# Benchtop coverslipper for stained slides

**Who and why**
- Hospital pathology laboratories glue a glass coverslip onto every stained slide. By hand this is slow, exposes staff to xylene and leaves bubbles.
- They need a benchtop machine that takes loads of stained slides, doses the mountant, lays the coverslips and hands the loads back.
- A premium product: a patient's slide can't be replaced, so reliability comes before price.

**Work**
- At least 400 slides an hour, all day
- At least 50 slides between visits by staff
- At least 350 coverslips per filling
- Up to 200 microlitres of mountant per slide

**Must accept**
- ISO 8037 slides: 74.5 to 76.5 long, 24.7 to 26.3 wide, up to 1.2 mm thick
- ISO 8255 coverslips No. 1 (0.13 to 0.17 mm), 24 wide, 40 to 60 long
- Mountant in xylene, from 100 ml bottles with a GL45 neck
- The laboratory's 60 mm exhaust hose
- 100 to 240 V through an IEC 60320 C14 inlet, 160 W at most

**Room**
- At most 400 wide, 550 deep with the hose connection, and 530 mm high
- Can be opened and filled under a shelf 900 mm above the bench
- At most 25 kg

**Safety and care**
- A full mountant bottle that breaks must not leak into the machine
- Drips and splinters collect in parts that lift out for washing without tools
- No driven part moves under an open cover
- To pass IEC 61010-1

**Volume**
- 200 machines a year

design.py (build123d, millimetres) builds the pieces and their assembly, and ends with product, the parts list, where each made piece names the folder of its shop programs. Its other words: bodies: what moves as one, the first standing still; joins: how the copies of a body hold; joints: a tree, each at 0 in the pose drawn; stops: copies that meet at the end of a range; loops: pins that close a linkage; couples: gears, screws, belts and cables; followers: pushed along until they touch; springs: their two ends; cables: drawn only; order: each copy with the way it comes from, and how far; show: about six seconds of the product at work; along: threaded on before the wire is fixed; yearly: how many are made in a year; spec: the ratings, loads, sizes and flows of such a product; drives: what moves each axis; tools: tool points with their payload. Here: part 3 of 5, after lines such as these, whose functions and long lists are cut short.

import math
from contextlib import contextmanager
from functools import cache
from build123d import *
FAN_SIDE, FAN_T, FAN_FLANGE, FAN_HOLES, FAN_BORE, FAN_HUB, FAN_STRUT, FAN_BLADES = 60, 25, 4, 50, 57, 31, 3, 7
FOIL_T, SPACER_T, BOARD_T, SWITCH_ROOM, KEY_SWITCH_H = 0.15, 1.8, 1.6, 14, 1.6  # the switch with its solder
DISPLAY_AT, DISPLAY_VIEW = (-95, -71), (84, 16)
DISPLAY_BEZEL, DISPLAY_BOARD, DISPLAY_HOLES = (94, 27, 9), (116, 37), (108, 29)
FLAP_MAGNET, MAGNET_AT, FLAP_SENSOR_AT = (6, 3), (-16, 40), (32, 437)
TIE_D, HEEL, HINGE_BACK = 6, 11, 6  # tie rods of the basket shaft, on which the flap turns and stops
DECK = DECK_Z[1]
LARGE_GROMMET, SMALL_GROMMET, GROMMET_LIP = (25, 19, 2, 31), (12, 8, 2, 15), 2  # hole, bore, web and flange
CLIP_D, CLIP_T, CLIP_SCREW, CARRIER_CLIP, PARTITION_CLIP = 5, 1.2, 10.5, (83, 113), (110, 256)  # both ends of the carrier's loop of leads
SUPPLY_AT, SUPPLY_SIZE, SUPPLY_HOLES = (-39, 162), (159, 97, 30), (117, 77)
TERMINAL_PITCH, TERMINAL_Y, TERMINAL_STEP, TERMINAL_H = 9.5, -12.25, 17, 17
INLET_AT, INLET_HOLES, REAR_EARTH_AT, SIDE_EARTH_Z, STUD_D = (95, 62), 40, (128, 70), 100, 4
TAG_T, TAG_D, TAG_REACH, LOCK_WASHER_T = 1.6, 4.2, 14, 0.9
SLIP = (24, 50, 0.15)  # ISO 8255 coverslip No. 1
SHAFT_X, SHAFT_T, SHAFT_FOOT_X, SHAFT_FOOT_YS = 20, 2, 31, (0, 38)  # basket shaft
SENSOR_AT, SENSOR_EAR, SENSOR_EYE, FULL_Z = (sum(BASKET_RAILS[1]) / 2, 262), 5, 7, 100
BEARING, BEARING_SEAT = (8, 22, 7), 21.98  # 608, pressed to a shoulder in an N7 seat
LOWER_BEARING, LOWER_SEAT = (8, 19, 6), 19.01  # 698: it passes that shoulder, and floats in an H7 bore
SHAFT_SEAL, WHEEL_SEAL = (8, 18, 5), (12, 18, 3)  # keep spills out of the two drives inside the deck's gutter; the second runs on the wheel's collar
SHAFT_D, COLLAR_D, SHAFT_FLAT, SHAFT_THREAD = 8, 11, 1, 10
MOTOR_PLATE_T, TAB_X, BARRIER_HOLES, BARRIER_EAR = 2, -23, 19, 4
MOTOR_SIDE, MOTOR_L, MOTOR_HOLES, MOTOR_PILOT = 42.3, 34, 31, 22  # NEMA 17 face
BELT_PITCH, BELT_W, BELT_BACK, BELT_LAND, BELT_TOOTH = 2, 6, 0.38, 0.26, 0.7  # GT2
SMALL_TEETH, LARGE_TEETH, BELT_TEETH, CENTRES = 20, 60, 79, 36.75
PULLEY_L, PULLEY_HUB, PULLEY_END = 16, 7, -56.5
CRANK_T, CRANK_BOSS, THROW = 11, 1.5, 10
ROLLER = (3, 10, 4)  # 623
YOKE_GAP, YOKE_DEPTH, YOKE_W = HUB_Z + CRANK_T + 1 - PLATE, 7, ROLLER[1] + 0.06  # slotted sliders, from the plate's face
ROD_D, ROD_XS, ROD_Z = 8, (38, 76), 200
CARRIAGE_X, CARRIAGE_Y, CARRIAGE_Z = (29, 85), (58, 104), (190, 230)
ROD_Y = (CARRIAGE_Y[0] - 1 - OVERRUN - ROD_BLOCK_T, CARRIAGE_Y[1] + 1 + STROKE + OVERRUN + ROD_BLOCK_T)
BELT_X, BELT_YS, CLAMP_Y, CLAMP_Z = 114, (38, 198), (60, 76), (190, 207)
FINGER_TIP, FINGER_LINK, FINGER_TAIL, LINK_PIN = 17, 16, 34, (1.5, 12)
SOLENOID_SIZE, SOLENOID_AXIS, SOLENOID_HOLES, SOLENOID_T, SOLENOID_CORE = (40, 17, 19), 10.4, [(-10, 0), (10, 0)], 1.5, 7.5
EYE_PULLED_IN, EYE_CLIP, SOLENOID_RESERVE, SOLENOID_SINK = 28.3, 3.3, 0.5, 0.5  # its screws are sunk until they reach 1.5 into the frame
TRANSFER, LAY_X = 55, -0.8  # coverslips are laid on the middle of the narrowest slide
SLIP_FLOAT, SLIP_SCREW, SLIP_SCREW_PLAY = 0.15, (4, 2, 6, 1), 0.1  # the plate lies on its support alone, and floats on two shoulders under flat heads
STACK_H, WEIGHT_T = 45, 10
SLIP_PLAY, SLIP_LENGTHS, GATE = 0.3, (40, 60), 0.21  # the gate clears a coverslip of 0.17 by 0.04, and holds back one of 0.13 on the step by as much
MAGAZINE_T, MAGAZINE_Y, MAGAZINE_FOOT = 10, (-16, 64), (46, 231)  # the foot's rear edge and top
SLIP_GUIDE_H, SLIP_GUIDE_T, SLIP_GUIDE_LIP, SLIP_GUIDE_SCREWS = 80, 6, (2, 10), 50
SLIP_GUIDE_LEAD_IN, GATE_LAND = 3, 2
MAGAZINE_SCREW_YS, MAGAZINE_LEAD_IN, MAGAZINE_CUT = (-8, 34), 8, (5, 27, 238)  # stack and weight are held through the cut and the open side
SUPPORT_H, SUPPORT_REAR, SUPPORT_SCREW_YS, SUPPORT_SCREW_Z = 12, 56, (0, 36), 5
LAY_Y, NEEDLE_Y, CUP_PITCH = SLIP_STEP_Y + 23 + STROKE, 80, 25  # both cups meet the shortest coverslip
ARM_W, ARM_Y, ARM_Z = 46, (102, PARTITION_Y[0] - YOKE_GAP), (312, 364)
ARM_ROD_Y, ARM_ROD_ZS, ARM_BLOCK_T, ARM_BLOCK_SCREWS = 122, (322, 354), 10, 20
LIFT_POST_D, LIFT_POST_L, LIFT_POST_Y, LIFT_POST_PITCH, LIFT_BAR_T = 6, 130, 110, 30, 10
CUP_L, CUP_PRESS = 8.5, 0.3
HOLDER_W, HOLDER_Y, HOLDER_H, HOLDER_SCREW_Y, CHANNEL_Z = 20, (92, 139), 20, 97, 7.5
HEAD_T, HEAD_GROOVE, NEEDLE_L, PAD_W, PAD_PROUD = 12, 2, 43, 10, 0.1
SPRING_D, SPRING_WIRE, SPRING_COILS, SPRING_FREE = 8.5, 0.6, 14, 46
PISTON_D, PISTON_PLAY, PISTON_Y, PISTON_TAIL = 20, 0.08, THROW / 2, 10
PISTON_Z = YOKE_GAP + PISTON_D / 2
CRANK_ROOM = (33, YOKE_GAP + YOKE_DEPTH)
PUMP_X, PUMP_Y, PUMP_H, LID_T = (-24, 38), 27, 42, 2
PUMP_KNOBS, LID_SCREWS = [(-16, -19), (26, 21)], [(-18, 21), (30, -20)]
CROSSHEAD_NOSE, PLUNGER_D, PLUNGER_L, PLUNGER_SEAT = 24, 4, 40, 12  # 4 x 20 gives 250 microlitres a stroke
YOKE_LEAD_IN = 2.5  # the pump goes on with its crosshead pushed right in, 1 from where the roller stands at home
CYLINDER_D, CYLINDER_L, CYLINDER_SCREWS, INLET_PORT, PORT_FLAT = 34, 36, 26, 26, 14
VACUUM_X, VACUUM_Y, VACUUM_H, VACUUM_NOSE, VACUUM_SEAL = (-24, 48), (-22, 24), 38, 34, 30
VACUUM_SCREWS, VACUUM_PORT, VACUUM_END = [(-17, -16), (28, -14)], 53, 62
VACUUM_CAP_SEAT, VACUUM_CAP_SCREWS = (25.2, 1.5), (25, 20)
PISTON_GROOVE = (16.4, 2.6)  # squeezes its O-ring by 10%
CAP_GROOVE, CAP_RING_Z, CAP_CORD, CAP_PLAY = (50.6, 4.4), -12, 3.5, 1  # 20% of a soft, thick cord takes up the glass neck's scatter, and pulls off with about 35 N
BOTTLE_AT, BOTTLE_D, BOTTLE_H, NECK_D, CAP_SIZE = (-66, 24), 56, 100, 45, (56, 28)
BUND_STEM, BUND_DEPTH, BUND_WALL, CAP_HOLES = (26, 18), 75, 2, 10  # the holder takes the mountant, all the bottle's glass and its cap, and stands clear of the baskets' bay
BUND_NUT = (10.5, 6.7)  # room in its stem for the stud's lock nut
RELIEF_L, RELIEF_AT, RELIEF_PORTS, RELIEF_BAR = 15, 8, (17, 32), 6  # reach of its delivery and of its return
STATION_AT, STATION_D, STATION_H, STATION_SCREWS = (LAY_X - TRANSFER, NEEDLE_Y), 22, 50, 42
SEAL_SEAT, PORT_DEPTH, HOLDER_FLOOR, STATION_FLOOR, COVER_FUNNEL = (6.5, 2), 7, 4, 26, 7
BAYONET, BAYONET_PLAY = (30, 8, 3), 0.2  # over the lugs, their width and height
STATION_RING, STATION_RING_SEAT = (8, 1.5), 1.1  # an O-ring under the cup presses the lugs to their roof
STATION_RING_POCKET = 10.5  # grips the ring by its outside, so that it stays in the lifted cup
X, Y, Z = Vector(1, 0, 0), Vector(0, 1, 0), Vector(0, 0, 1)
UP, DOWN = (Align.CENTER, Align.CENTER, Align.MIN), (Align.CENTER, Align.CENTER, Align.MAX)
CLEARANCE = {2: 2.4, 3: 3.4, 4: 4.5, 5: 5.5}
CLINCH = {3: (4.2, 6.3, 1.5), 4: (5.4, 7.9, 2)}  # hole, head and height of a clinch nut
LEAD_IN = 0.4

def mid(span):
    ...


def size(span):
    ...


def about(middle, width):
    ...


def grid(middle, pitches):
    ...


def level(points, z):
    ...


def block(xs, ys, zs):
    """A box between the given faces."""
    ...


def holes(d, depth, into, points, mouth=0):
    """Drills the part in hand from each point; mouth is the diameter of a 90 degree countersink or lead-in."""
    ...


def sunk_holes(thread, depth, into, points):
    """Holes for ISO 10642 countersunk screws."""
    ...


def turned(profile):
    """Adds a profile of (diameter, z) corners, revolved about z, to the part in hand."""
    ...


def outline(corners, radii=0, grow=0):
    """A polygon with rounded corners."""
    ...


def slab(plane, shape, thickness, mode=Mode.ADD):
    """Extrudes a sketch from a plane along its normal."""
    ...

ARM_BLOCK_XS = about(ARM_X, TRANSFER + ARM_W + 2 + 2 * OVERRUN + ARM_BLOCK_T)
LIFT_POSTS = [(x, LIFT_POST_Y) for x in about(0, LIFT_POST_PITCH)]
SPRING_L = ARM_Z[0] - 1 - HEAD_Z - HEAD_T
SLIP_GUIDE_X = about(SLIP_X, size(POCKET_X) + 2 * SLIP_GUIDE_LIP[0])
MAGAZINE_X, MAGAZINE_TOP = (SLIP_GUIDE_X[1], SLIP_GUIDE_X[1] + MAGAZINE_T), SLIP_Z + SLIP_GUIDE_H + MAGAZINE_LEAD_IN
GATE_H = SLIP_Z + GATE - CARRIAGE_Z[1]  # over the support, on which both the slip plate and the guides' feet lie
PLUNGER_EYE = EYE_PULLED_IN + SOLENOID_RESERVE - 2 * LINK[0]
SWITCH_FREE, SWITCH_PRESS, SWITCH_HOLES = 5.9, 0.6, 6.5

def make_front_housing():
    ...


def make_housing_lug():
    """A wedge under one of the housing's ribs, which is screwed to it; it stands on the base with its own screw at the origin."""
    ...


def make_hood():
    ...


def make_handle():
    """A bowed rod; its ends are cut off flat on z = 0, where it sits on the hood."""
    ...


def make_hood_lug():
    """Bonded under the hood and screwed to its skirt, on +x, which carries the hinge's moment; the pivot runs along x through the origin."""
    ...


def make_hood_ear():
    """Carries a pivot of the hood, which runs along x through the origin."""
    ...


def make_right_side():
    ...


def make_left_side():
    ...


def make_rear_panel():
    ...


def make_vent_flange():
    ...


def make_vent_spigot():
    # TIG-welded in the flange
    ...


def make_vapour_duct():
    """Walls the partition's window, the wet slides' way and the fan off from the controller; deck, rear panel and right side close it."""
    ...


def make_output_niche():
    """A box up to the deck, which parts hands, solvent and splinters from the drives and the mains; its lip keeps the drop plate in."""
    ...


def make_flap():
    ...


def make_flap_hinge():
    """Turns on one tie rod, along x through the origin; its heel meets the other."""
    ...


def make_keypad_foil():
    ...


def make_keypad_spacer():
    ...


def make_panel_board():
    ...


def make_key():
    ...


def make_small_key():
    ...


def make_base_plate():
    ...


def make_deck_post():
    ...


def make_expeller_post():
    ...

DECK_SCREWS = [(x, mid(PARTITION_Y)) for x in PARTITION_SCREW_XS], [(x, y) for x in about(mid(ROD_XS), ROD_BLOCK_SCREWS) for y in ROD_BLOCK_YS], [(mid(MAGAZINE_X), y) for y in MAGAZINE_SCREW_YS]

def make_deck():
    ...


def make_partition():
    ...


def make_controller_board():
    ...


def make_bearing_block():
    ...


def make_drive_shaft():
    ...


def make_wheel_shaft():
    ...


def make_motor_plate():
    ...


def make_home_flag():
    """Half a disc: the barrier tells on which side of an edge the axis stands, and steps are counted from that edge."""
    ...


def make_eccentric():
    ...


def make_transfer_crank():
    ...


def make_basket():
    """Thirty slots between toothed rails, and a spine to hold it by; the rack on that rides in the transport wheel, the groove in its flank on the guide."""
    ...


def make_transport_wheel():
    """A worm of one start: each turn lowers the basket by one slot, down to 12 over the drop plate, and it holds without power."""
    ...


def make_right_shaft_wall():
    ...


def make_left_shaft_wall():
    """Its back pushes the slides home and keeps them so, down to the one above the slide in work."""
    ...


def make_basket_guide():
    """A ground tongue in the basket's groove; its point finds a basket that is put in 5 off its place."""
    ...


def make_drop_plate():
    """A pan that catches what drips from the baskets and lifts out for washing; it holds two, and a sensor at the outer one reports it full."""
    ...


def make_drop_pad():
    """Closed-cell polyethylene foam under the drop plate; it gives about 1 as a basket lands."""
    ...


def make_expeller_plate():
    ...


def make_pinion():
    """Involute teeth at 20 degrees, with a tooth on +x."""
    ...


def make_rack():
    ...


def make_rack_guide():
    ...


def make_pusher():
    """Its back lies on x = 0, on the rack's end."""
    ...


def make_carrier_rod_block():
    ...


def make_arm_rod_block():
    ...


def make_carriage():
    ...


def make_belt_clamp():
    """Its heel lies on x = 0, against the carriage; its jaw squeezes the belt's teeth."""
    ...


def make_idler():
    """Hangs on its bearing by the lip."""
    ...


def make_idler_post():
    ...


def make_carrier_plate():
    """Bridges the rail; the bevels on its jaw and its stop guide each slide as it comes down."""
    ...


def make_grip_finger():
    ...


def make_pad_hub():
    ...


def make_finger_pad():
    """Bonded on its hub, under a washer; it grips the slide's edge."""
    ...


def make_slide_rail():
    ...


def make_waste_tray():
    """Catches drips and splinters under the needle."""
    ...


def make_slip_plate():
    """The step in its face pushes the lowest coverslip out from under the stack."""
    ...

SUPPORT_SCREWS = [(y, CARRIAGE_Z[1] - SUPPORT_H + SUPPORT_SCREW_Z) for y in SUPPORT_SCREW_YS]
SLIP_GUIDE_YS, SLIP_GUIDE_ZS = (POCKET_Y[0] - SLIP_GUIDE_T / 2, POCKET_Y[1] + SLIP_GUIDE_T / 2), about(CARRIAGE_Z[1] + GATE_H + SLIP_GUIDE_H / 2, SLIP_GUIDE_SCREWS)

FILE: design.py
@cache
def make_slip_magazine():
    """Carries both guides in wide holes, so that they stand on the support; the rear one slides to the coverslips' length."""
    (front, rear), (heel, step_z), (cut_front, cut_rear, cut_z) = MAGAZINE_Y, MAGAZINE_FOOT, MAGAZINE_CUT
    cut = [(cut_rear, MAGAZINE_TOP), (cut_rear, cut_z), (cut_front, cut_z), (cut_front, MAGAZINE_TOP)]
    with BuildPart() as magazine:
        with BuildSketch(Plane.YZ.offset(MAGAZINE_X[0])):
            add(outline([(front, DECK), (heel, DECK), (heel, step_z), (rear, step_z), (rear, MAGAZINE_TOP), *cut, (front, MAGAZINE_TOP)], [0, 0, 6.5, 3, 3, 3, 8, 8, 3, 3]))
            with Locations(*[(SLIP_GUIDE_YS[1] + mid(SLIP_LENGTHS) - SLIP[1], z) for z in SLIP_GUIDE_ZS]):
                SlotCenterToCenter(size(SLIP_LENGTHS), CLEARANCE[4], mode=Mode.SUBTRACT)
            with Locations(*SUPPORT_SCREWS, *[(SLIP_GUIDE_YS[0], z) for z in SLIP_GUIDE_ZS]):
                Circle(CLEARANCE[4] / 2, mode=Mode.SUBTRACT)
        extrude(amount=MAGAZINE_T)
        holes(4, 12, Z, level(DECK_SCREWS[2], DECK))
    return magazine.part


@cache
def make_stack_support():
    """Its ground top is the gate's one datum: the slip plate slides on it under the stack's weight, and the guides' feet stand on it. It is set level with the carriage's top."""
    with BuildPart() as support:
        add(block((SLIP_GUIDE_X[0] - 1, MAGAZINE_X[0]), (MAGAZINE_Y[0], SUPPORT_REAR), (CARRIAGE_Z[1] - SUPPORT_H, CARRIAGE_Z[1])))
        holes(4, 13, -X, [(MAGAZINE_X[0], y, z) for y, z in SUPPORT_SCREWS])
    return support.part


def slip_guide(side):
    """A channel round one end of the stack, which lies towards this side of y; both lips run down to feet on z = 0, ground with the gate's edge."""
    (lip, reach), width, face, top = SLIP_GUIDE_LIP, size(SLIP_GUIDE_X), SLIP_GUIDE_T / 2, GATE_H + SLIP_GUIDE_H
    relief = SLIP_GUIDE_T - GATE_LAND
    section = [(face, GATE_H), (face, top - SLIP_GUIDE_LEAD_IN), (face - SLIP_GUIDE_LEAD_IN, top), (-face, top), (-face, GATE_H + relief), (relief - face, GATE_H)]
    with BuildPart(mode=Mode.PRIVATE) as guide:
        slab(Plane.YZ.offset(-width), outline([(side * y, z) for y, z in section]), width)
        for xs in ((-width, lip - width), (-lip, 0)):
            add(block(xs, (side * face, side * (face + reach)), (0, top - MAGAZINE_LEAD_IN - SLIP_GUIDE_LEAD_IN)))
        holes(3, 9, -X, [(0, 0, z - CARRIAGE_Z[1]) for z in SLIP_GUIDE_ZS])
    return guide.part


@cache
def make_slip_guide():
    return slip_guide(1)


@cache
def make_slip_gate():
    return slip_guide(-1)


@cache
def make_stack_weight():
    # One for each length of coverslip; only that for 50 is drawn
    with BuildPart() as weight:
        Box(SLIP[0] - 0.4, SLIP[1] - 0.4, WEIGHT_T, align=UP)
        fillet(weight.edges().filter_by(Axis.Z), 2)
        with Locations((0, 0, WEIGHT_T)):
            Box(6, 20, 10, align=UP)  # grip
    return weight.part


# ---- Transfer arm and head, with x = 0 in the middle of the cups
@cache
def make_arm_carriage():
    with BuildPart() as carriage:
        add(block(about(0, ARM_W), ARM_Y, ARM_Z))
        add(block(about(0, YOKE_W), (ARM_Y[1] - YOKE_DEPTH, ARM_Y[1]), ARM_Z), mode=Mode.SUBTRACT)  # the crank's roller runs here
        holes(ROD_D + 2, ARM_W, X, [(-ARM_W / 2, ARM_ROD_Y, z) for z in ARM_ROD_ZS], mouth=ROD_D + 2 + 2 * LEAD_IN)  # H7 for bushes
        holes(LIFT_POST_D + 2, size(ARM_Z), -Z, level(LIFT_POSTS, ARM_Z[1]), mouth=LIFT_POST_D + 2 + 2 * LEAD_IN)
    return carriage.part


LIFT_FRONT = LIFT_POST_Y - 9


@cache
def make_lift_bar():
    """Rests on the eccentric's roller wherever the arm stands."""
    left, right, rear = -TRANSFER / 2 - THROW - 6, TRANSFER / 2 + 6, ARM_Y[1]
    plan = [(-ARM_W / 2, LIFT_FRONT), (ARM_W / 2, LIFT_FRONT), (right, rear - 12), (right, rear), (left, rear), (left, rear - 12)]
    with BuildPart() as bar:
        slab(Plane.XY, outline(plan, 3), LIFT_BAR_T)
        holes(LIFT_POST_D, LIFT_BAR_T, Z, level(LIFT_POSTS, 0), mouth=LIFT_POST_D + 2 * LEAD_IN)
        holes(3, LIFT_POST_Y - LIFT_FRONT, Y, [(x, LIFT_FRONT, LIFT_BAR_T / 2) for x, _ in LIFT_POSTS])
    return bar.part


HEAD_REAR = LIFT_POST_Y + 9


@cache
def make_transfer_head():
    """Carries the cup holder, and on its arm the needle, one transfer stroke to the left."""
    half, front, (tip_x, tip_y) = ARM_W / 2, HOLDER_Y[0], (-TRANSFER, NEEDLE_Y)
    plan = [(half, front), (half, HEAD_REAR), (-half, HEAD_REAR), (tip_x - 7, tip_y + 4), (tip_x - 7, tip_y - 7), (tip_x + 7, tip_y - 7), (-half, front)]
    with BuildPart() as head:
        slab(Plane.XY, outline(plan, [3, 3, 6, 5, 5, 6, 12]), HEAD_T)
        add(block(about(0, HOLDER_W + 0.05), (front, HEAD_REAR), (0, HEAD_GROOVE)), mode=Mode.SUBTRACT)
        holes(LIFT_POST_D, HEAD_T, -Z, level(LIFT_POSTS, HEAD_T), mouth=LIFT_POST_D + 2 * LEAD_IN)
        holes(3, HEAD_REAR - LIFT_POST_Y, -Y, [(x, HEAD_REAR, HEAD_T / 2) for x, _ in LIFT_POSTS])
        holes(CLEARANCE[4], HEAD_T, Z, [(0, HOLDER_SCREW_Y, 0)])
        holes(5, HEAD_T, Z, [(tip_x, tip_y, 0)])  # valve above, needle below
    return head.part


@cache
def make_cup_holder():
    with BuildPart() as holder:
        add(block(about(0, HOLDER_W), HOLDER_Y, (0, HOLDER_H)))
        holes(5, CHANNEL_Z, Z, [(0, y, 0) for y in about(LAY_Y, CUP_PITCH)])
        holes(4.2, HOLDER_Y[1] - LAY_Y + CUP_PITCH / 2, -Y, [(0, HOLDER_Y[1], CHANNEL_Z)])  # vacuum channel
        holes(5, PORT_DEPTH + 1, -Y, [(0, HOLDER_Y[1], CHANNEL_Z)])  # its plug
        holes(5, HOLDER_W / 2, X, [(-HOLDER_W / 2, LAY_Y, CHANNEL_Z)])  # hose
        holes(4, 9, -Z, [(0, HOLDER_SCREW_Y, HOLDER_H)])
    return holder.part


@cache
def make_laying_pad():
    """Closed-cell FKM sponge. Its crown stands proud of the cups, which bow the coverslip over it by 0.3: the middle touches the mountant first, and is pressed down with 1.4 N."""
    half, crown = CUP_PITCH / 2 - 6, CUP_L + PAD_PROUD
    with BuildPart() as pad:
        with BuildSketch(Plane.YZ):
            with BuildLine():
                face = ThreePointArc((-half, 0.5 - crown), (0, -crown), (half, 0.5 - crown))
                Polyline(face @ 1, (half, 0), (-half, 0), face @ 0)
            make_face()
        extrude(amount=PAD_W / 2, both=True)
    return pad.part


@cache
def make_lift_spring():
    with BuildPart() as spring:
        Cylinder(SPRING_D / 2, SPRING_L, align=UP)
        holes(SPRING_D - 2 * SPRING_WIRE, SPRING_L, Z, [(0, 0, 0)])
    return spring.part


# ---- Pump and vacuum cylinder, with the origin on the crank's axis
PUMP_BORE_END, VACUUM_BORE_END = THROW + CROSSHEAD_NOSE + 1, THROW + VACUUM_NOSE + 1
CYLINDER_POINTS = [(PISTON_Y, z) for z in about(PISTON_Z, CYLINDER_SCREWS)]


@cache
def make_pump_housing():
    with BuildPart() as housing:
        add(block(PUMP_X, about(0, 2 * PUMP_Y), (0, PUMP_H)))
        fillet(housing.edges().filter_by(Axis.Z), 2)
        holes(*CRANK_ROOM, Z, [(0, 0, 0)])
        holes(PISTON_D, PUMP_BORE_END - PUMP_X[0], X, [(PUMP_X[0], PISTON_Y, PISTON_Z)], mouth=PISTON_D + 2)
        holes(PLUNGER_D + 0.3, PUMP_X[1] - PUMP_BORE_END, -X, [(PUMP_X[1], PISTON_Y, PISTON_Z)])
        holes(3, 9, -X, [(PUMP_X[1], y, z) for y, z in CYLINDER_POINTS])
        holes(CLEARANCE[5], PUMP_H, Z, level(PUMP_KNOBS, 0))
        holes(3, 8, -Z, level(LID_SCREWS, PUMP_H))
    return housing.part


@cache
def make_pump_lid():
    with BuildPart() as lid:
        with BuildSketch():
            with Locations((mid(PUMP_X) + CYLINDER_L / 2, 0)):
                RectangleRounded(size(PUMP_X) + CYLINDER_L, 2 * PUMP_Y, 2)
        extrude(amount=LID_T)
        holes(CLEARANCE[5], LID_T, Z, level(PUMP_KNOBS, 0))
        holes(CLEARANCE[3], LID_T, Z, level(LID_SCREWS, 0))
    return lid.part

def yoke_piston(nose):
    """Along z, with the roller's slot across its -x side at z = 0."""
    with BuildPart(mode=Mode.PRIVATE) as piston:
        with Locations((0, 0, -PISTON_TAIL)):
            Cylinder((PISTON_D - PISTON_PLAY) / 2, PISTON_TAIL + nose, align=UP)
        chamfer(piston.edges().filter_by(GeomType.CIRCLE), 0.5)
        add(block((-PISTON_D, YOKE_DEPTH - PISTON_D / 2), about(0, 2 * PISTON_D), about(0, YOKE_W)), mode=Mode.SUBTRACT)
    return piston.part


@cache
def make_crosshead():
    with BuildPart() as crosshead:
        add(yoke_piston(CROSSHEAD_NOSE))
        mouth, root = -PISTON_D / 2, YOKE_LEAD_IN - PISTON_D / 2
        lead_in = [(mouth, -YOKE_W / 2 - YOKE_LEAD_IN), (root, -YOKE_W / 2), (root, YOKE_W / 2), (mouth, YOKE_W / 2 + YOKE_LEAD_IN)]
        slab(Plane.XZ.offset(-PISTON_D / 2), outline(lead_in), PISTON_D, Mode.SUBTRACT)
        holes(PLUNGER_D, PLUNGER_SEAT, -Z, [(0, 0, CROSSHEAD_NOSE)])
        holes(3, PISTON_D / 2, -X, [(PISTON_D / 2, 0, CROSSHEAD_NOSE - PLUNGER_SEAT / 2)])  # a set screw locks the plunger
    return crosshead.part


@cache
def make_vacuum_piston():
    with BuildPart() as piston:
        add(yoke_piston(VACUUM_NOSE))
        with Locations((0, 0, VACUUM_SEAL)):  # groove for a 16.5 x 2 O-ring, which runs in PFPE grease
            Cylinder(PISTON_D, PISTON_GROOVE[1], mode=Mode.SUBTRACT)
            Cylinder(PISTON_GROOVE[0] / 2, PISTON_GROOVE[1])
    return piston.part


@cache
def make_pump_cylinder():
    """Along z from its seat: seal, plunger bore, inlet on +y, outlet at the end; two ribs show between its grooves."""
    with BuildPart() as cylinder:
        Cylinder(CYLINDER_D / 2, CYLINDER_L, align=UP)
        for z in (6, 11, 16):
            with Locations((0, 0, z)):
                Cylinder(CYLINDER_D, 2, mode=Mode.SUBTRACT)
                Cylinder(CYLINDER_D / 2 - 1.5, 2)
        add(block(about(0, CYLINDER_D), (PORT_FLAT, CYLINDER_D), (INLET_PORT - 7, CYLINDER_L)), mode=Mode.SUBTRACT)
        holes(PLUNGER_D + 0.1, CYLINDER_L, Z, [(0, 0, 0)])
        holes(*SEAL_SEAT, Z, [(0, 0, 0)])  # seat of a 3.8 x 1.5 O-ring
        holes(5, PORT_DEPTH, -Z, [(0, 0, CYLINDER_L)])
        holes(5, 8, -Y, [(0, PORT_FLAT, INLET_PORT)])
        holes(2.5, PORT_FLAT, -Y, [(0, PORT_FLAT, INLET_PORT)])
        holes(CLEARANCE[3], CYLINDER_L, Z, [(x, 0, 0) for x in about(0, CYLINDER_SCREWS)])
    return cylinder.part


VACUUM_CAP_POINTS = grid((PISTON_Y, PISTON_Z), VACUUM_CAP_SCREWS)[::3]


@cache
def make_vacuum_cylinder():
    """The piston goes in at the cap's end, so that its seal never passes the crank's room."""
    mouth = (VACUUM_X[1], PISTON_Y, PISTON_Z)
    with BuildPart() as cylinder:
        add(block(VACUUM_X, VACUUM_Y, (0, VACUUM_H)))
        fillet(cylinder.edges().filter_by(Axis.Z), 2)
        holes(*CRANK_ROOM, Z, [(0, 0, 0)])
        holes(*VACUUM_CAP_SEAT, -X, [mouth])
        holes(PISTON_D, size(VACUUM_X), -X, [(VACUUM_X[1] - VACUUM_CAP_SEAT[1], PISTON_Y, PISTON_Z)], mouth=PISTON_D + 1.2)
        holes(3, 9, -X, [(VACUUM_X[1], y, z) for y, z in VACUUM_CAP_POINTS])
        holes(CLEARANCE[4], VACUUM_H, Z, level(VACUUM_SCREWS, 0))
    return cylinder.part


@cache
def make_vacuum_cap():
    """Its spigot centres it and backs the O-ring; the hose leaves on the axis, the switch stands on top."""
    with BuildPart() as cap:
        add(block((VACUUM_X[1], VACUUM_END), about(PISTON_Y, 34), about(PISTON_Z, 2 * (VACUUM_H - PISTON_Z))))
        with Locations(Location((VACUUM_X[1], PISTON_Y, PISTON_Z), (0, -90, 0))):
            Cylinder((PISTON_D - 0.1) / 2, VACUUM_X[1] - VACUUM_BORE_END, align=UP)
        holes(5, PORT_DEPTH, -X, [(VACUUM_END, PISTON_Y, PISTON_Z)])
        holes(2.5, VACUUM_END - VACUUM_BORE_END, -X, [(VACUUM_END, PISTON_Y, PISTON_Z)])
        holes(5, PORT_DEPTH, -Z, [(VACUUM_PORT, PISTON_Y, VACUUM_H)])
        holes(2.5, VACUUM_H - PISTON_Z, -Z, [(VACUUM_PORT, PISTON_Y, VACUUM_H)])
        holes(CLEARANCE[3], VACUUM_END - VACUUM_X[1], -X, [(VACUUM_END, y, z) for y, z in VACUUM_CAP_POINTS])
    return cap.part


@cache
def make_bottle_holder():
    """A tight cup on a stem, which is screwed by hand onto a stud in the deck."""
    (stem, foot), bore = BUND_STEM, BOTTLE_D + 2
    outside, floor, rim = bore + 2 * BUND_WALL, foot + HOLDER_FLOOR, foot + HOLDER_FLOOR + BUND_DEPTH
    with BuildPart() as holder:
        turned([(0, 0), (stem, 0), (stem, foot), (outside, foot), (outside, rim), (bore + 2, rim), (bore, rim - 1), (bore, floor), (0, floor)])
        holes(5, foot, Z, [(0, 0, 0)])
        holes(*BUND_NUT, Z, [(0, 0, 0)])
    return holder.part


@cache
def make_bottle_cap():
    """Pushes over a GL45 neck, which its O-ring grips and seals; its underside rests on the rim at z = 0."""
    (outer, height), bore = CAP_SIZE, NECK_D + CAP_PLAY
    with BuildPart() as cap:
        turned([(4.2, 0), (bore, 0), (bore, 7 - height), (bore + 2, 6 - height), (outer, 6 - height), (outer, 4), (outer - 4, 6), (4.2, 6)])
        with Locations((0, 0, CAP_RING_Z)):
            Cylinder(CAP_GROOVE[0] / 2, CAP_GROOVE[1], mode=Mode.SUBTRACT)
        holes(4.2, 6, Z, [(CAP_HOLES, 0, 0)])  # return from the relief valve
        holes(1.5, 6, Z, [(-CAP_HOLES, 0, 0)])  # vent
    return cap.part


@cache
def make_solvent_cup():
    """The needle's cleaning station; two lugs lock it with a quarter turn."""
    across, width, height = BAYONET
    with BuildPart() as cup:
        with BuildSketch() as foot:
            Circle(across / 2)
            Rectangle(width, across, mode=Mode.INTERSECT)
            Circle(STATION_D / 2)
            fillet([v for v in foot.vertices() if abs(math.hypot(v.X, v.Y) - STATION_D / 2) < 0.01 and abs(v.Y) > 1], 2.1)
        extrude(amount=height)
        Cylinder(STATION_D / 2, STATION_H, align=UP)
        holes(STATION_D - 5, STATION_H - STATION_FLOOR, -Z, [(0, 0, STATION_H)])
        holes(STATION_RING_POCKET, STATION_RING_SEAT, Z, [(0, 0, 0)])
    return cup.part


@cache
def make_solvent_cover():
    with BuildPart() as cover:
        turned([(4, -4), (STATION_D - 5.1, -4), (STATION_D - 5.1, 0), (STATION_D + 2, 0), (STATION_D + 2, 2.5), (COVER_FUNNEL, 2.5), (4, 1)])
    return cover.part


@cache
def make_station_socket():
    """The lugs enter along x and turn under the roof until they meet its stops."""
    across, width, height = BAYONET
    with BuildPart() as socket:
        with BuildSketch():
            RectangleRounded(across + 8, STATION_SCREWS + 10, 4)
            Circle(STATION_D / 2 + 0.2, mode=Mode.SUBTRACT)
            RectangleRounded(across + 3, width + 4, 2.1, mode=Mode.SUBTRACT)
        extrude(amount=height + 3)
        with BuildSketch():
            with PolarLocations(0, 2):
                add(outline([(-width / 2, 0), (across / 2 + 1.5, 0), (across / 2 + 1.5, 8), (8, across / 2 + 2.5), (-width / 2, across / 2 + 2.5)], [0, 0, 6, 6, 2.1]))
            Circle(STATION_D / 2 + 1.2)
        extrude(amount=height + BAYONET_PLAY, mode=Mode.SUBTRACT)
        holes(CLEARANCE[4], height + 3, Z, [(0, y, 0) for y in about(0, STATION_SCREWS)])
    return socket.part


# ---- Bought parts, to their catalogue sizes
HEADS = {"ISO4762": {2: (3.8, 2), 3: (5.5, 3), 4: (7, 4), 5: (8.5, 5)}, "ISO7380": {3: (5.7, 1.65), 4: (7.6, 2.2)}}
WASHERS = {3: (3.2, 7, 0.5), 4: (4.3, 9, 0.8), 5: (5.3, 10, 1)}
SOCKETS = {"ISO4762": {2: 1.5, 3: 2.5, 4: 3, 5: 4}, "ISO7380": {3: 2, 4: 2.5}, "ISO10642": {3: 2, 4: 2.5, 5: 3}, "ISO4026": {3: 1.5, 4: 2, 5: 2.5}}


@cache
def make_screw(standard, d, length):
    with BuildPart() as screw:
        shank = [(d, 0.1 * d - length), (0.8 * d, -length), (0, -length)]
        top = 0
        if standard == "ISO10642":
            turned([(0, 0), (2.24 * d, 0), (d, -0.62 * d), *shank])
        elif standard == "ISO4026":
            turned([(0, 0), (d, 0), *shank])
        else:
            head, top = HEADS[standard][d]
            crown = [(head - 0.2 * top, top), (head, 0.9 * top)] if standard == "ISO4762" else [(0.8 * d, top), (0.85 * head, 0.55 * top), (head, 0.15 * top)]
            turned([(0, top), *crown, (head, 0), (d, 0), *shank])
        with BuildSketch(Plane.XY.offset(top)):
            RegularPolygon(SOCKETS[standard][d] / 2, 6, major_radius=False)
        extrude(amount=-0.4 * d, mode=Mode.SUBTRACT)
    return screw.part


@cache
def make_round(*profile):
    """A plain turned part from (diameter, z) corners."""
    with BuildPart() as part:
        turned(profile)
    return part.part


def make_ring(bore, outside, length):
    return make_round((bore, 0), (outside, 0), (outside, length), (bore, length))


def make_rod(d, length):
    lead = 0.06 * d
    return make_round((0, 0), (d - 2 * lead, 0), (d, lead), (d, length - lead), (d - 2 * lead, length), (0, length))


def make_clinch_nut(d):
    hole, head, height = CLINCH[d]
    return make_round((d, -0.9), (hole, -0.9), (hole, 0), (head, 0), (head, height), (d, height))


def make_bush(bore, length, collar):
    return make_round((bore + 0.04, 1), (collar, 1), (collar, 0), (bore + 2, 0), (bore + 2, 1 - length), (bore + 0.04, 1 - length))


@cache
def make_hexagon(flats, height, bore, *profile):
    """A hexagon on z = 0, with turned ends and a bore right through."""
    with BuildPart() as part:
        with BuildSketch():
            RegularPolygon(flats / 2, 6, major_radius=False)
        extrude(amount=height)
        if profile:
            turned(profile)
        if bore:
            Cylinder(bore / 2, 200, mode=Mode.SUBTRACT)
    return part.part


@cache
def make_standoff(flats, d, length, stud):
    with BuildPart() as standoff:
        add(make_hexagon(flats, length, 0, (0, 0), (d, 0), (d, -stud), (0, -stud)))
        holes(d, min(length - 2, 3 * d), -Z, [(0, 0, length)])
    return standoff.part


@cache
def make_tie_rod():
    with BuildPart() as rod:
        Cylinder(TIE_D / 2, 2 * SHAFT_X)
        for side in (1, -1):
            holes(3, 10, Z * -side, [(0, 0, side * SHAFT_X)])
    return rod.part


@cache
def make_o_ring(bore, cord):
    with BuildPart() as ring:
        Torus((bore + cord) / 2, cord / 2)
    return ring.part


@cache
def make_glass(width, length, thickness):
    with BuildPart() as glass:
        Box(width, length, thickness, align=(Align.CENTER, Align.MIN, Align.MIN))
    return glass.part


def motor_slice(top, length):
    with BuildPart(mode=Mode.PRIVATE) as part:
        with Locations((0, 0, top)):
            Box(MOTOR_SIDE, MOTOR_SIDE, length, align=DOWN)
        chamfer(part.edges().filter_by(Axis.Z), 4.5)
    return part.part


@cache
def make_motor_caps():
    with BuildPart() as caps:
        add([motor_slice(0, 8), motor_slice(9 - MOTOR_L, 9)])
        Cylinder(MOTOR_PILOT / 2, 2, align=UP)
        holes(5.2, 9, -Z, [(0, 0, 2)])
        holes(3, 4.5, -Z, level(grid((0, 0), (MOTOR_HOLES, MOTOR_HOLES)), 0))
        add(block((MOTOR_SIDE / 2, MOTOR_SIDE / 2 + 4), about(0, 14), (2 - MOTOR_L, 8 - MOTOR_L)))  # keyed socket
    return caps.part


@cache
def make_motor_stator():
    return motor_slice(-8, MOTOR_L - 17)


@cache
def make_motor_shaft():
    with BuildPart() as shaft:
        turned([(0, -6.8), (5, -6.8), (5, 23.7), (4.4, 24), (0, 24)])
        add(block((-3, -2), (-3, 3), (9, 24)), mode=Mode.SUBTRACT)
    return shaft.part


@cache
def make_pulley(teeth, bore, hub, rim, screw):
    """The hub's end lies on z = 0; a groove lies on +x, the set screw on -x."""
    # Of its two set screws, only that on the flat is drawn
    radius = teeth * BELT_PITCH / (2 * math.pi) - BELT_LAND
    with BuildPart() as pulley:
        Cylinder(hub / 2, PULLEY_HUB, align=UP)
        with Locations((0, 0, PULLEY_HUB), (0, 0, PULLEY_L - 1)):
            Cylinder(rim / 2, 1, align=UP)
        with BuildSketch(Plane.XY.offset(PULLEY_HUB + 1)):
            Circle(radius)
            with PolarLocations(radius, teeth):
                Polygon((0.3, 0.8), (-0.75, 0.4), (-0.75, -0.4), (0.3, -0.8), align=None, mode=Mode.SUBTRACT)
        extrude(amount=PULLEY_L - PULLEY_HUB - 2)
        holes(bore, PULLEY_L, Z, [(0, 0, 0)])
        holes(screw, hub / 2, X, [(-hub / 2, 0, PULLEY_HUB / 2)])
    return pulley.part


@cache
def make_belt(teeth_1, teeth_2, centres):
    """An endless belt round a pulley at the origin and another on +x."""
    r1, r2 = [n * BELT_PITCH / (2 * math.pi) for n in (teeth_1, teeth_2)]
    lean = math.asin((r1 - r2) / centres)
    wrap, run = r1 * (math.pi / 2 + lean), centres * math.cos(lean)
    half = wrap + run + r2 * (math.pi / 2 - lean)

    def spot(s, out):
        s = (s + half) % (2 * half) - half
        side, s = math.copysign(1, s), abs(s)
        angle = math.pi - min(s, wrap) / r1 - max(s - wrap - run, 0) / r2
        share = min(max(s - wrap, 0) / run, 1)
        radius = r1 + (r2 - r1) * share + out
        return centres * share + radius * math.cos(angle), side * radius * math.sin(angle)

    count = round(2 * half / BELT_PITCH)
    tooth = [(-0.62, -BELT_LAND), (-0.3, -BELT_LAND - BELT_TOOTH), (0.3, -BELT_LAND - BELT_TOOTH), (0.62, -BELT_LAND)]
    with BuildPart() as belt:
        with BuildLine() as back:
            first = ThreePointArc(*[spot(s, BELT_BACK) for s in (-wrap, 0, wrap)])
            second = ThreePointArc(*[spot(s, BELT_BACK) for s in (wrap + run, half, -wrap - run)])
            Line(first @ 1, second @ 0)
            Line(second @ 1, first @ 0)
        inside = Wire.make_polygon([spot(k * 2 * half / count + s, out) for k in range(count) for s, out in tooth])
        extrude(Pos(0, 0, -BELT_W / 2) * Face(back.wire(), [inside]), amount=BELT_W, dir=Z)
    return belt.part


@cache
def make_light_barrier():
    """Its ears lie on z = 0, its fork reaches to -z."""
    with BuildPart() as barrier:
        add(block(about(0, 9), about(0, 26), (0, BARRIER_EAR)))
        add(block(about(0, 12), about(0, 6), (-10, 8)))
        add(block(about(0, 5), about(0, 6), (-10, -2)), mode=Mode.SUBTRACT)
        holes(3.2, BARRIER_EAR, Z, [(0, y, 0) for y in about(0, BARRIER_HOLES)])
    return barrier.part


@cache
def make_basket_sensor():
    with BuildPart() as sensor:
        add(block(about(0, 9), about(0, 26), (0, SENSOR_EAR)))
        add(block(about(0, 9), about(0, 10), (0, 10)))
        holes(3.2, SENSOR_EAR, Z, [(0, y, 0) for y in about(0, BARRIER_HOLES)])
    return sensor.part


@cache
def make_reed_sensor():
    with BuildPart() as sensor:
        add(block(about(0, 9), about(0, 26), (0, SENSOR_EAR)))
        holes(3.2, SENSOR_EAR, Z, [(0, y, 0) for y in about(0, BARRIER_HOLES)])
    return sensor.part


@cache
def make_fan_frame():
    """Its outlet lies on z = 0."""
    with BuildPart() as frame:
        with BuildSketch(Plane.XY, Plane.XY.offset(FAN_T - FAN_FLANGE)):
            RectangleRounded(FAN_SIDE, FAN_SIDE, 4.2)
        extrude(amount=FAN_FLANGE)
        Cylinder(FAN_SIDE / 2 - 0.2, FAN_T, align=UP)
        holes(FAN_BORE, FAN_T, Z, [(0, 0, 0)])
        with BuildSketch():
            Circle(FAN_HUB / 2)
            with PolarLocations((FAN_HUB + FAN_BORE) / 4, 3, start_angle=-90):
                Rectangle((FAN_BORE - FAN_HUB) / 2 + 1.5, 3.8)
        extrude(amount=FAN_STRUT)
        holes(4.3, FAN_T, Z, level(grid((0, 0), (FAN_HOLES, FAN_HOLES)), 0))
    return frame.part


@cache
def make_fan_rotor():
    low, high, tip = FAN_STRUT + 0.4, FAN_T - 0.5, FAN_BORE / 2 - 0.8
    with BuildPart() as rotor:
        with Locations((0, 0, (low + high) / 2)):
            with PolarLocations((FAN_HUB / 2 - 3 + tip) / 2, FAN_BLADES):
                Box(tip - FAN_HUB / 2 + 3, 22, 1, rotation=(55, 0, 0))
            Cylinder(tip, high - low, mode=Mode.INTERSECT)
            Cylinder(FAN_HUB / 2, high - low)
    return rotor.part


@cache
def make_relief_valve():
    """A banjo on its hollow screw: the delivery leaves along -y, the return along +x, past a sprung ball that stays undrawn."""
    delivery, back = RELIEF_PORTS
    with BuildPart() as valve:
        add(make_hexagon(10, RELIEF_L, 0, *SPIGOT, (0, 0)))
        for way, reach, barrel in ((-Y, delivery, 6), (X, back, 8)):
            union = make_round((0, 0), (barrel, 0), (barrel, reach - 7), (8, reach - 7), (8, reach - 1), (6, reach), (0, reach))
            add(Location(Plane((0, 0, RELIEF_AT), z_dir=way)) * union)
        holes(2.5, RELIEF_AT + 6, Z, [(0, 0, -4.5)])
        holes(2.5, delivery, -Y, [(0, 0, RELIEF_AT)])
        holes(2.5, 8, -X, [(back, 0, RELIEF_AT)])
    return valve.part


@cache
def make_solenoid_frame():
    length, width, height = SOLENOID_SIZE
    with BuildPart() as frame:
        Box(*SOLENOID_SIZE, align=UP)
        add(block(about(0, length - 2 * SOLENOID_T), about(0, width), (SOLENOID_T, height)), mode=Mode.SUBTRACT)
        with Locations(Location((0, 0, SOLENOID_AXIS), (0, 90, 0))):
            Cylinder(width / 2 - 0.2, length - 2 * SOLENOID_T)  # coil
        holes(SOLENOID_CORE + 0.2, 0.7 * length, -X, [(length / 2, 0, SOLENOID_AXIS)])
        holes(3, SOLENOID_T, Z, level(SOLENOID_HOLES, 0))
    return frame.part


@cache
def make_solenoid_plunger():
    """Along z, with its eye at the origin and the spring's clip behind it."""
    core, end, clip = SOLENOID_CORE, -EYE_PULLED_IN - 6, SOLENOID_CORE + 3
    with BuildPart() as plunger:
        turned([(0, end), (2, end), (core, end + 5), (core, -EYE_CLIP), (clip, -EYE_CLIP), (clip, 0.6 - EYE_CLIP), (core, 0.6 - EYE_CLIP), (core, 2.7), (0, 2.7)])
        holes(2, core, X, [(-core / 2, 0, 0)])
    return plunger.part


@cache
def make_spring_pin(d, length):
    with BuildPart() as pin:
        turned([(0.6 * d, 0), (0.8 * d, 0), (d, -0.23 * d), (d, 0.23 * d - length), (0.8 * d, -length), (0.6 * d, -length)])
        add(block(about(0, 0.12 * d), (-d, 0), (-length, 0)), mode=Mode.SUBTRACT)
    return pin.part


def make_grommet(hole, bore, web, rim):
    low, high = -web - GROMMET_LIP, GROMMET_LIP
    return make_round((bore, high), (rim - 2, high), (rim, high - 1), (rim, 0), (hole, 0), (hole, -web), (rim, -web), (rim, low + 1), (rim - 2, low), (bore, low))


@cache
def make_cable_clip():
    """The leads run along y; the screw is on +x."""
    loop = CLIP_D / 2 + CLIP_T
    with BuildPart() as clip:
        with BuildSketch(Plane.XZ):
            Rectangle(CLIP_SCREW + 5, 2 * CLIP_T, align=(Align.MIN, Align.MIN))
            with Locations((0, loop)):
                Circle(loop)
                Circle(CLIP_D / 2, mode=Mode.SUBTRACT)
        extrude(amount=5, both=True)
        fillet(clip.edges().filter_by(Axis.Z).group_by(Axis.X)[-1], 4)
        holes(4.4, 2 * CLIP_T, Z, [(CLIP_SCREW, 0, 0)])
    return clip.part


@cache
def make_earth_tag():
    """Its wire leaves along +x."""
    with BuildPart() as tag:
        with BuildSketch():
            Circle(4)
            Rectangle(TAG_REACH - 6, TAG_D - 0.4, align=(Align.MIN, Align.CENTER))
            Circle(4.3 / 2, mode=Mode.SUBTRACT)
        extrude(amount=TAG_T)
        with Locations(Location((TAG_REACH, 0, TAG_D / 2), (0, 90, 0))):
            Cylinder(TAG_D / 2, 7, align=DOWN)
    return tag.part


@cache
def make_microswitch():
    with BuildPart() as case:
        add(block(about(0, 12.8), (-1.5, 5), (0, 5.8)))
        add([block(about(x, 1.2), (-5, -1.5), about(2.9, 0.5)) for x in (-5.08, 0, 5.08)])
        holes(2.1, 5.8, Z, [(x, 0, 0) for x in about(0, SWITCH_HOLES)])
        holes(1.7, 2.5, -Y, [(-1.5, 5, 2.9)])
    return case.part


@cache
def make_display_case():
    """Its board's front lies on z = 0."""
    with BuildPart() as case:
        Box(*DISPLAY_BOARD, BOARD_T, align=DOWN)
        Box(*DISPLAY_BEZEL, align=UP)
        with Locations((0, 0, DISPLAY_BEZEL[2])):
            Box(DISPLAY_VIEW[0] + 1, DISPLAY_VIEW[1] + 1, 3, align=DOWN, mode=Mode.SUBTRACT)
        holes(3.5, BOARD_T, -Z, level(grid((0, 0), DISPLAY_HOLES), 0))
        add(block((-36, -2), (6, 11), (-BOARD_T - 5, -BOARD_T)))  # keyed socket
    return case.part


@cache
def make_power_supply():
    (length, width, height), edge = SUPPLY_SIZE, SUPPLY_SIZE[0] / 2 - TERMINAL_STEP
    with BuildPart() as supply:
        Box(*SUPPLY_SIZE, align=UP)
        add(block((edge, length / 2), about(0, width), (1.5, height)), mode=Mode.SUBTRACT)
        add(block((edge, length / 2 - 2), about(TERMINAL_Y, 7 * TERMINAL_PITCH + 1.5), (0, height - 5)))
        for k in range(-3, 4):  # screw terminals between barriers
            add(block((edge, length / 2), about(TERMINAL_Y + k * TERMINAL_PITCH, 8), (TERMINAL_H, height)), mode=Mode.SUBTRACT)
            with Locations((edge + TERMINAL_STEP / 2, TERMINAL_Y + k * TERMINAL_PITCH, TERMINAL_H)):
                Cylinder(3.3, 2.5, align=UP)
        add([block(about(k * 9 - 8, 4), about(0, 76), (height - 1, height)) for k in range(-6, 7)], mode=Mode.SUBTRACT)  # vents
        holes(3, 3, Z, level(grid((0, 0), SUPPLY_HOLES), 0))
    return supply.part


@cache
def make_terminal_cover():
    end, across, top = SUPPLY_SIZE[0] / 2, about(TERMINAL_Y, 7 * TERMINAL_PITCH + 1.5), SUPPLY_SIZE[2] - 0.5
    with BuildPart() as cover:
        add([block((end - TERMINAL_STEP, end), across, (top - 1.2, top)), block((end - 1.2, end), across, (top - 7, top))])
    return cover.part


@cache
def make_mains_inlet():
    with BuildPart() as inlet:
        with BuildSketch():
            RectangleRounded(31, 51.5, 2)
            SlotOverall(INLET_HOLES + 10, 12)
        extrude(amount=3)
        add(block(about(0, 27), about(0, 47), (-24, 0)))
        slab(Plane.XY.offset(-13), outline([(-12, -21.5), (12, -21.5), (12, -10), (7, -5.5), (-7, -5.5), (-12, -10)], 1), 16, Mode.SUBTRACT)
        add([block(about(x, 2), about(y, 4), (-13, 1)) for x, y in ((-7, -15.5), (0, -11.5), (7, -15.5))])  # pins
        add([block(about(0, 22), about(0.3, 7), (3, 4)), block(about(0, 19), about(14, 13), (3, 6.5))])  # fuse drawer and rocker
        add([block(about(x, 0.8), about(y, 4.8), (-32, -24)) for x, y in ((-7, 14), (7, 14), (0, -14))])  # tabs
        sunk_holes(3, 3, -Z, [(x, 0, 3) for x in about(0, INLET_HOLES)])
    return inlet.part


@cache
def make_bottle():
    with BuildPart() as bottle:
        turned([(0, 0), (BOTTLE_D - 6, 0), (BOTTLE_D, 3), (BOTTLE_D, 58), (NECK_D - 5, 72), (NECK_D - 5, 76), (NECK_D, 78), (NECK_D, BOTTLE_H), (NECK_D - 12, BOTTLE_H),
                (NECK_D - 12, 71), (BOTTLE_D - 5, 57), (BOTTLE_D - 5, 4), (0, 4)])
    return bottle.part


@cache
def make_pump_knob():
    with BuildPart() as knob:
        with BuildSketch(Plane.XZ):
            with BuildLine():
                crown = ThreePointArc((12.5, 13), (7, 17), (0, 18))
                Polyline(crown @ 1, (0, -50), (2.5, -50), (2.5, 0), (6, 0), (6, 8), (12.5, 11), crown @ 0)
            make_face()
        revolve(axis=Axis.Z)
    return knob.part


# ---- Parts list
PIECES, SHAPES = {}, {}
ALUMINIUM, STAINLESS, SHEET_STAINLESS, STEEL, ACETAL = "aluminium 6061-T6", "stainless steel 303", "stainless steel 304", "steel DC01", "acetal (POM)"
SHEET_ALUMINIUM, HARD_STAINLESS = "aluminium 5052-H32", "stainless steel 420"
WHITE, BLACK = "#e4e7e6 paint", "black anodised"


def made(name, make, material, finish, **words):
    SHAPES[name] = make
    PIECES[name] = {"folder": make.__name__[5:], "material": material, "finish": finish, **words}


def bought(name, make, what, material=None, finish=None, grams=None, **words):
    SHAPES[name] = make
    PIECES[name] = {"bought": what, **{key: value for key, value in (("material", material), ("finish", finish), ("grams", grams)) if value}, **words}


def thread(male, d, start, end):
    return {"male": male, "d": d, "pitch": {3: 0.5, 4: 0.7, 5: 0.8}[d], "from": list(start), "to": list(end)}


def bearing(name, code, sizes, race):
    bore, outside, width = sizes
    bought(f"{name} inner ring", lambda: make_ring(bore, race, width), f"BEARING {code}")
    bought(f"{name} outer ring", lambda: make_ring(race + 0.8, outside, width), f"BEARING {code}")


made("Front housing", make_front_housing, "PBT-GF30", WHITE)
made("Housing lug", make_housing_lug, ALUMINIUM, "aluminium")
made("Left side", make_left_side, SHEET_ALUMINIUM, WHITE)
made("Right side", make_right_side, SHEET_ALUMINIUM, WHITE)
made("Rear panel", make_rear_panel, ALUMINIUM, WHITE)
made("Vent flange", make_vent_flange, STEEL, WHITE)
made("Vent spigot", make_vent_spigot, "mild steel S235", WHITE)
made("Vapour duct", make_vapour_duct, SHEET_ALUMINIUM, "aluminium")
made("Output niche", make_output_niche, SHEET_ALUMINIUM, WHITE)
made("Hood", make_hood, "acrylic", "#14181e smoked clear")
made("Handle", make_handle, SHEET_STAINLESS, "stainless steel")
made("Hood lug", make_hood_lug, ALUMINIUM, BLACK)
made("Hood ear", make_hood_ear, ALUMINIUM, WHITE)
made("Flap", make_flap, SHEET_ALUMINIUM, "#1c1d2b anodised")
made("Flap hinge", make_flap_hinge, ACETAL, "black plastic")
made("Keypad foil", make_keypad_foil, "PET", "#a9b4c2 plastic", flexible=True)
made("Keypad spacer", make_keypad_spacer, "PET", "grey plastic")
made("Panel board", make_panel_board, "FR4", "green")
for colour, finish in (("Blue", "#1d2f7c"), ("Grey", "#c3cad8"), ("Green", "#139154"), ("Red", "#b92b36")):
    made(f"{colour} key", make_key, "TPU", f"{finish} plastic")
    if colour in ("Blue", "Grey"):
        made(f"Small {colour.lower()} key", make_small_key, "TPU", f"{finish} plastic")
made("Controller board", make_controller_board, "FR4", "green")
made("Base plate", make_base_plate, ALUMINIUM, "aluminium")
made("Deck post", make_deck_post, ALUMINIUM, "aluminium")
made("Expeller post", make_expeller_post, ALUMINIUM, "aluminium")
made("Deck", make_deck, ALUMINIUM, BLACK)
made("Partition", make_partition, ALUMINIUM, BLACK)
made("Bearing block", make_bearing_block, ALUMINIUM, "aluminium")
made("Drive shaft", make_drive_shaft, STAINLESS, "ground steel")
made("Wheel shaft", make_wheel_shaft, STAINLESS, "ground steel")
made("Motor plate", make_motor_plate, STEEL, "zinc steel")
made("Home flag", make_home_flag, SHEET_STAINLESS, "stainless steel")
made("Eccentric", make_eccentric, ALUMINIUM, "aluminium")
made("Transfer crank", make_transfer_crank, ALUMINIUM, "aluminium")
made("Basket", make_basket, "PA12", "black plastic")
made("Transport wheel", make_transport_wheel, ACETAL, "white plastic")
made("Left shaft wall", make_left_shaft_wall, SHEET_STAINLESS, "stainless steel")
made("Right shaft wall", make_right_shaft_wall, SHEET_STAINLESS, "stainless steel")
made("Basket guide", make_basket_guide, SHEET_STAINLESS, "ground steel")
made("Drop plate", make_drop_plate, ACETAL, "white plastic")
made("Drop pad", make_drop_pad, "foam", "black foam")
made("Expeller plate", make_expeller_plate, ALUMINIUM, "aluminium")
made("Pinion", make_pinion, STAINLESS, "stainless steel")
made("Rack", make_rack, "brass C360", "brass")
made("Rack guide", make_rack_guide, ACETAL, "black plastic")
made("Pusher", make_pusher, ACETAL, "white plastic")
made("Carrier rod block", make_carrier_rod_block, ALUMINIUM, "aluminium")
made("Arm rod block", make_arm_rod_block, ALUMINIUM, "aluminium")
made("Carriage", make_carriage, ALUMINIUM, "aluminium")
made("Belt clamp", make_belt_clamp, ALUMINIUM, "aluminium")
made("Idler", make_idler, ALUMINIUM, "aluminium")
made("Idler post", make_idler_post, STAINLESS, "stainless steel")
made("Carrier plate", make_carrier_plate, STAINLESS, "stainless steel")
made("Grip finger", make_grip_finger, SHEET_STAINLESS, "stainless steel")
made("Pad hub", make_pad_hub, STAINLESS, "stainless steel")
made("Finger pad", make_finger_pad, "rubber FKM", "black rubber")
made("Slide rail", make_slide_rail, STAINLESS, "stainless steel")
made("Waste tray", make_waste_tray, ACETAL, "black plastic")
made("Slip plate", make_slip_plate, HARD_STAINLESS, "ground steel")
made("Slip magazine", make_slip_magazine, ALUMINIUM, BLACK)
made("Stack support", make_stack_support, HARD_STAINLESS, "ground steel")
made("Slip guide", make_slip_guide, HARD_STAINLESS, "stainless steel")
made("Slip gate", make_slip_gate, HARD_STAINLESS, "stainless steel")
made("Stack weight", make_stack_weight, STAINLESS, "stainless steel")
made("Arm carriage", make_arm_carriage, ALUMINIUM, "aluminium")
made("Lift bar", make_lift_bar, ALUMINIUM, "aluminium")
made("Transfer head", make_transfer_head, ALUMINIUM, "aluminium")
made("Cup holder", make_cup_holder, ALUMINIUM, "aluminium")
made("Laying pad", make_laying_pad, "foam", "black foam")
made("Lift spring", make_lift_spring, SHEET_STAINLESS, "stainless steel")
made("Pump housing", make_pump_housing, ALUMINIUM, "aluminium")
made("Pump lid", make_pump_lid, SHEET_STAINLESS, "stainless steel")
made("Crosshead", make_crosshead, ACETAL, "white plastic")
made("Pump cylinder", make_pump_cylinder, "stainless steel 316", "stainless steel")
made("Vacuum cylinder", make_vacuum_cylinder, ALUMINIUM, "aluminium")
made("Vacuum cap", make_vacuum_cap, ALUMINIUM, "aluminium")
made("Vacuum piston", make_vacuum_piston, ACETAL, "white plastic")
made("Bottle holder", make_bottle_holder, ACETAL, "black plastic")
made("Bottle cap", make_bottle_cap, ACETAL, "black plastic")
made("Solvent cup", make_solvent_cup, ACETAL, "white plastic")
made("Solvent cover", make_solvent_cover, ACETAL, "black plastic")
made("Station socket", make_station_socket, ALUMINIUM, "aluminium")

MOTOR = "NEMA stepper motor 17, 42 x 34, D shaft 5, 0.28 N m, 0.85 A winding"
SOLENOID_NAME = "open-frame pull solenoid 24 V, 2.4 W, 100% duty, conical pole, 40 x 17 x 19, with return spring"
SWITCH_NAME = "subminiature microswitch 12.8 x 6.5 x 5.8, 3 A 125 V"
HOOD_SWITCH_NAME = "subminiature changeover microswitch 12.8 x 6.5 x 5.8, long plunger, gold contacts 0.1 A 30 V"
FAN_NAME = "axial fan 60 x 60 x 25, 24 V, 2 W, 38 m3/h, brushless, with locked-rotor signal"
HINGE_NAME = "torque hinge, knurled cartridge 10 x 26, knurled shaft 6, friction 1.5 N m"
SUPPLY_NAME = "enclosed power supply 24 V 150 W, 6.5 A, 159 x 97 x 30"
DISPLAY_NAME = "character LCD module 20 x 2, yellow-green, 5 V"
CUP_NAME = "vacuum suction cup 6 mm, flat, FKM, M5 male, 1 N"
PORT = [thread(True, 5, (0, 0, 0), (0, 0, -4.5))]  # each port is screwed in with PTFE sealant
SPIGOT = ((0, -4.5), (5, -4.5), (5, 0))
bought("Motor caps", make_motor_caps, MOTOR, "die-cast aluminium", "aluminium", 53, threads=[thread(False, 3, (*p, 0), (*p, -4.5)) for p in grid((0, 0), (MOTOR_HOLES, MOTOR_HOLES))])
bought("Motor stator", make_motor_stator, MOTOR, "laminated steel", "black paint", 163)
bought("Motor shaft", make_motor_shaft, MOTOR, STAINLESS, "ground steel", 4)
for name, teeth, bore, hub, rim, d, grams in (("Motor pulley", SMALL_TEETH, 5, 16, 16, 3, 6), ("Shaft pulley", LARGE_TEETH, SHAFT_D, 20, 42, 4, 31.5)):
    bought(name, lambda sizes=(teeth, bore, hub, rim, d): make_pulley(*sizes), f"timing pulley GT2, {teeth} teeth, 6 mm belt, bore {bore}", "aluminium 6061", "aluminium", grams,
           threads=[thread(False, d, (-bore / 2, 0, PULLEY_HUB / 2), (-hub / 2, 0, PULLEY_HUB / 2))])
bought("Drive belt", lambda: make_belt(LARGE_TEETH, SMALL_TEETH, CENTRES), f"timing belt round-tooth 2 mm, 6 wide, endless, {BELT_TEETH * BELT_PITCH} long", "rubber", "black rubber", 1.2, flexible=True)
bought("Carrier belt", lambda: make_belt(LARGE_TEETH, LARGE_TEETH, size(BELT_YS)), "timing belt round-tooth 2 mm, 6 wide, endless, 440 long", "rubber", "black rubber", 3.3, flexible=True)
bearing("Bearing", 608, BEARING, 12.5)
bearing("Lower bearing", 698, LOWER_BEARING, 11.5)
bearing("Roller", 623, ROLLER, 5.2)
bought("Light barrier", make_light_barrier, "slotted light barrier, 5 mm slot, 5 V, with socket", "PC", "black plastic", 3)
bought("Basket sensor", make_basket_sensor, "reflex light sensor, 5 V, with socket", "PC", "black plastic", 3)
bought("Flap sensor", make_reed_sensor, "reed sensor in a flanged case 26 x 9 x 5, 0.1 A", "PBT", "black plastic", 2)
bought("Magnet", lambda: make_rod(*FLAP_MAGNET), "MAGNET 6x3")
bought("Fan frame", make_fan_frame, FAN_NAME, "pbt, glass-filled", "black plastic", 37.7)
bought("Fan rotor", make_fan_rotor, FAN_NAME, "pbt, glass-filled, on a steel ring magnet", "dark grey plastic", 26)

for name, d, length in (("Carrier rod", ROD_D, size(ROD_Y)), ("Arm rod", ROD_D, size(ARM_BLOCK_XS) + ARM_BLOCK_T), ("Lift post", LIFT_POST_D, LIFT_POST_L)):
    bought(name, lambda sizes=(d, length): make_rod(*sizes), f"precision shaft {d} h6 x {length:.0f}, hardened stainless", "stainless steel 420", "ground steel", round(d * d * length * 0.0061))
bought("Rod bush", lambda: make_bush(ROD_D, 10, 15), "flanged plain bush 8 x 10 x 10, flange 15, plastic", "filled pa6 with solid lubricant", "dark grey plastic", 0.55)
bought("Post bush", lambda: make_bush(LIFT_POST_D, 8, 12), "flanged plain bush 6 x 8 x 8, flange 12, plastic", "filled pa6 with solid lubricant", "dark grey plastic", 0.35)
bought("Solenoid frame", make_solenoid_frame, SOLENOID_NAME, "zinc steel", "zinc steel", 58, threads=[thread(False, 3, (*p, 0), (*p, SOLENOID_T)) for p in SOLENOID_HOLES])
bought("Solenoid plunger", make_solenoid_plunger, SOLENOID_NAME, "nickel-plated steel", "steel", 12)
bought("Solenoid spring", lambda: make_ring(SOLENOID_CORE + 0.6, SOLENOID_CORE + 1.4, PLUNGER_EYE - SOLENOID_SIZE[0] / 2 - EYE_CLIP), SOLENOID_NAME, "spring steel", "steel", 0.17, flexible=True)
bought("Switch case", make_microswitch, SWITCH_NAME, "PBT", "black plastic", 0.5)
bought("Switch plunger", lambda: make_rod(1.6, 2.5), SWITCH_NAME, "PBT", "red plastic", 0.01)
bought("Hood switch case", make_microswitch, HOOD_SWITCH_NAME, "PBT", "black plastic", 0.5)
bought("Hood switch plunger", lambda: make_rod(1.6, 3.5), HOOD_SWITCH_NAME, "PBT", "red plastic", 0.01)
shoulder_d, shoulder_l, head_d, head_h = SLIP_SCREW
bought("Slip plate screw", lambda: make_round((0, shoulder_l + head_h), (head_d, shoulder_l + head_h), (head_d, shoulder_l), (shoulder_d, shoulder_l), (shoulder_d, 0), (3, 0), (3, -4), (0, -4)),
       "low-head shoulder screw 4 x 2, M3", STAINLESS, "stainless steel", 0.6, threads=[thread(True, 3, (0, 0, 0), (0, 0, -4))])
bought("Finger pivot", lambda: make_round((0, 2.5), (7, 2.5), (7, 0), (4, 0), (4, -3.15), (3, -3.15), (3, -7), (0, -7)), "shoulder screw 4 x 3, M3", STAINLESS, "stainless steel", 1.2,
       threads=[thread(True, 3, (0, 0, -3.15), (0, 0, -7))])
for name, (d, length), grams in (("Stop pin", (2, 10), 0.15), ("Link pin", LINK_PIN, 0.1)):
    bought(name, lambda sizes=(d, length): make_spring_pin(*sizes), f"slotted spring pin ISO 8752 {d} x {length}, stainless", "stainless spring steel 301", "stainless steel", grams, flexible=True)
bought("Plunger", lambda: make_rod(PLUNGER_D, PLUNGER_L), "ground plunger pin 4 h6 x 40, stainless", "stainless steel 316", "ground steel", 4)
bought("Plunger seal", lambda: make_o_ring(3.8, 1.5), "O-ring 3.8 x 1.5, FFKM", "rubber FKM", "black rubber", 0.1)
bought("Piston seal", lambda: make_o_ring(16.5, 2), "ORING 16.5x2")
bought("Cap seal", lambda: make_o_ring(21, 2), "ORING 21x2")
bought("Bottle ring", lambda: make_o_ring(NECK_D, CAP_CORD), "O-ring 45 x 3.5, FKM, 50 Shore", "rubber FKM", "#b5402f rubber", 2.7)
bought("Station ring", lambda: make_o_ring(*STATION_RING), "O-ring 8 x 1.5, FKM", "rubber FKM", "black rubber", 0.1)
for name, sizes, grams in (("Wheel seal", WHEEL_SEAL, 0.8), ("Shaft seal", SHAFT_SEAL, 2)):
    bought(name, lambda sizes=sizes: make_ring(*sizes), "rotary shaft seal {0} x {1} x {2}, FKM".format(*sizes), "rubber FKM", "black rubber", grams, flexible=True)
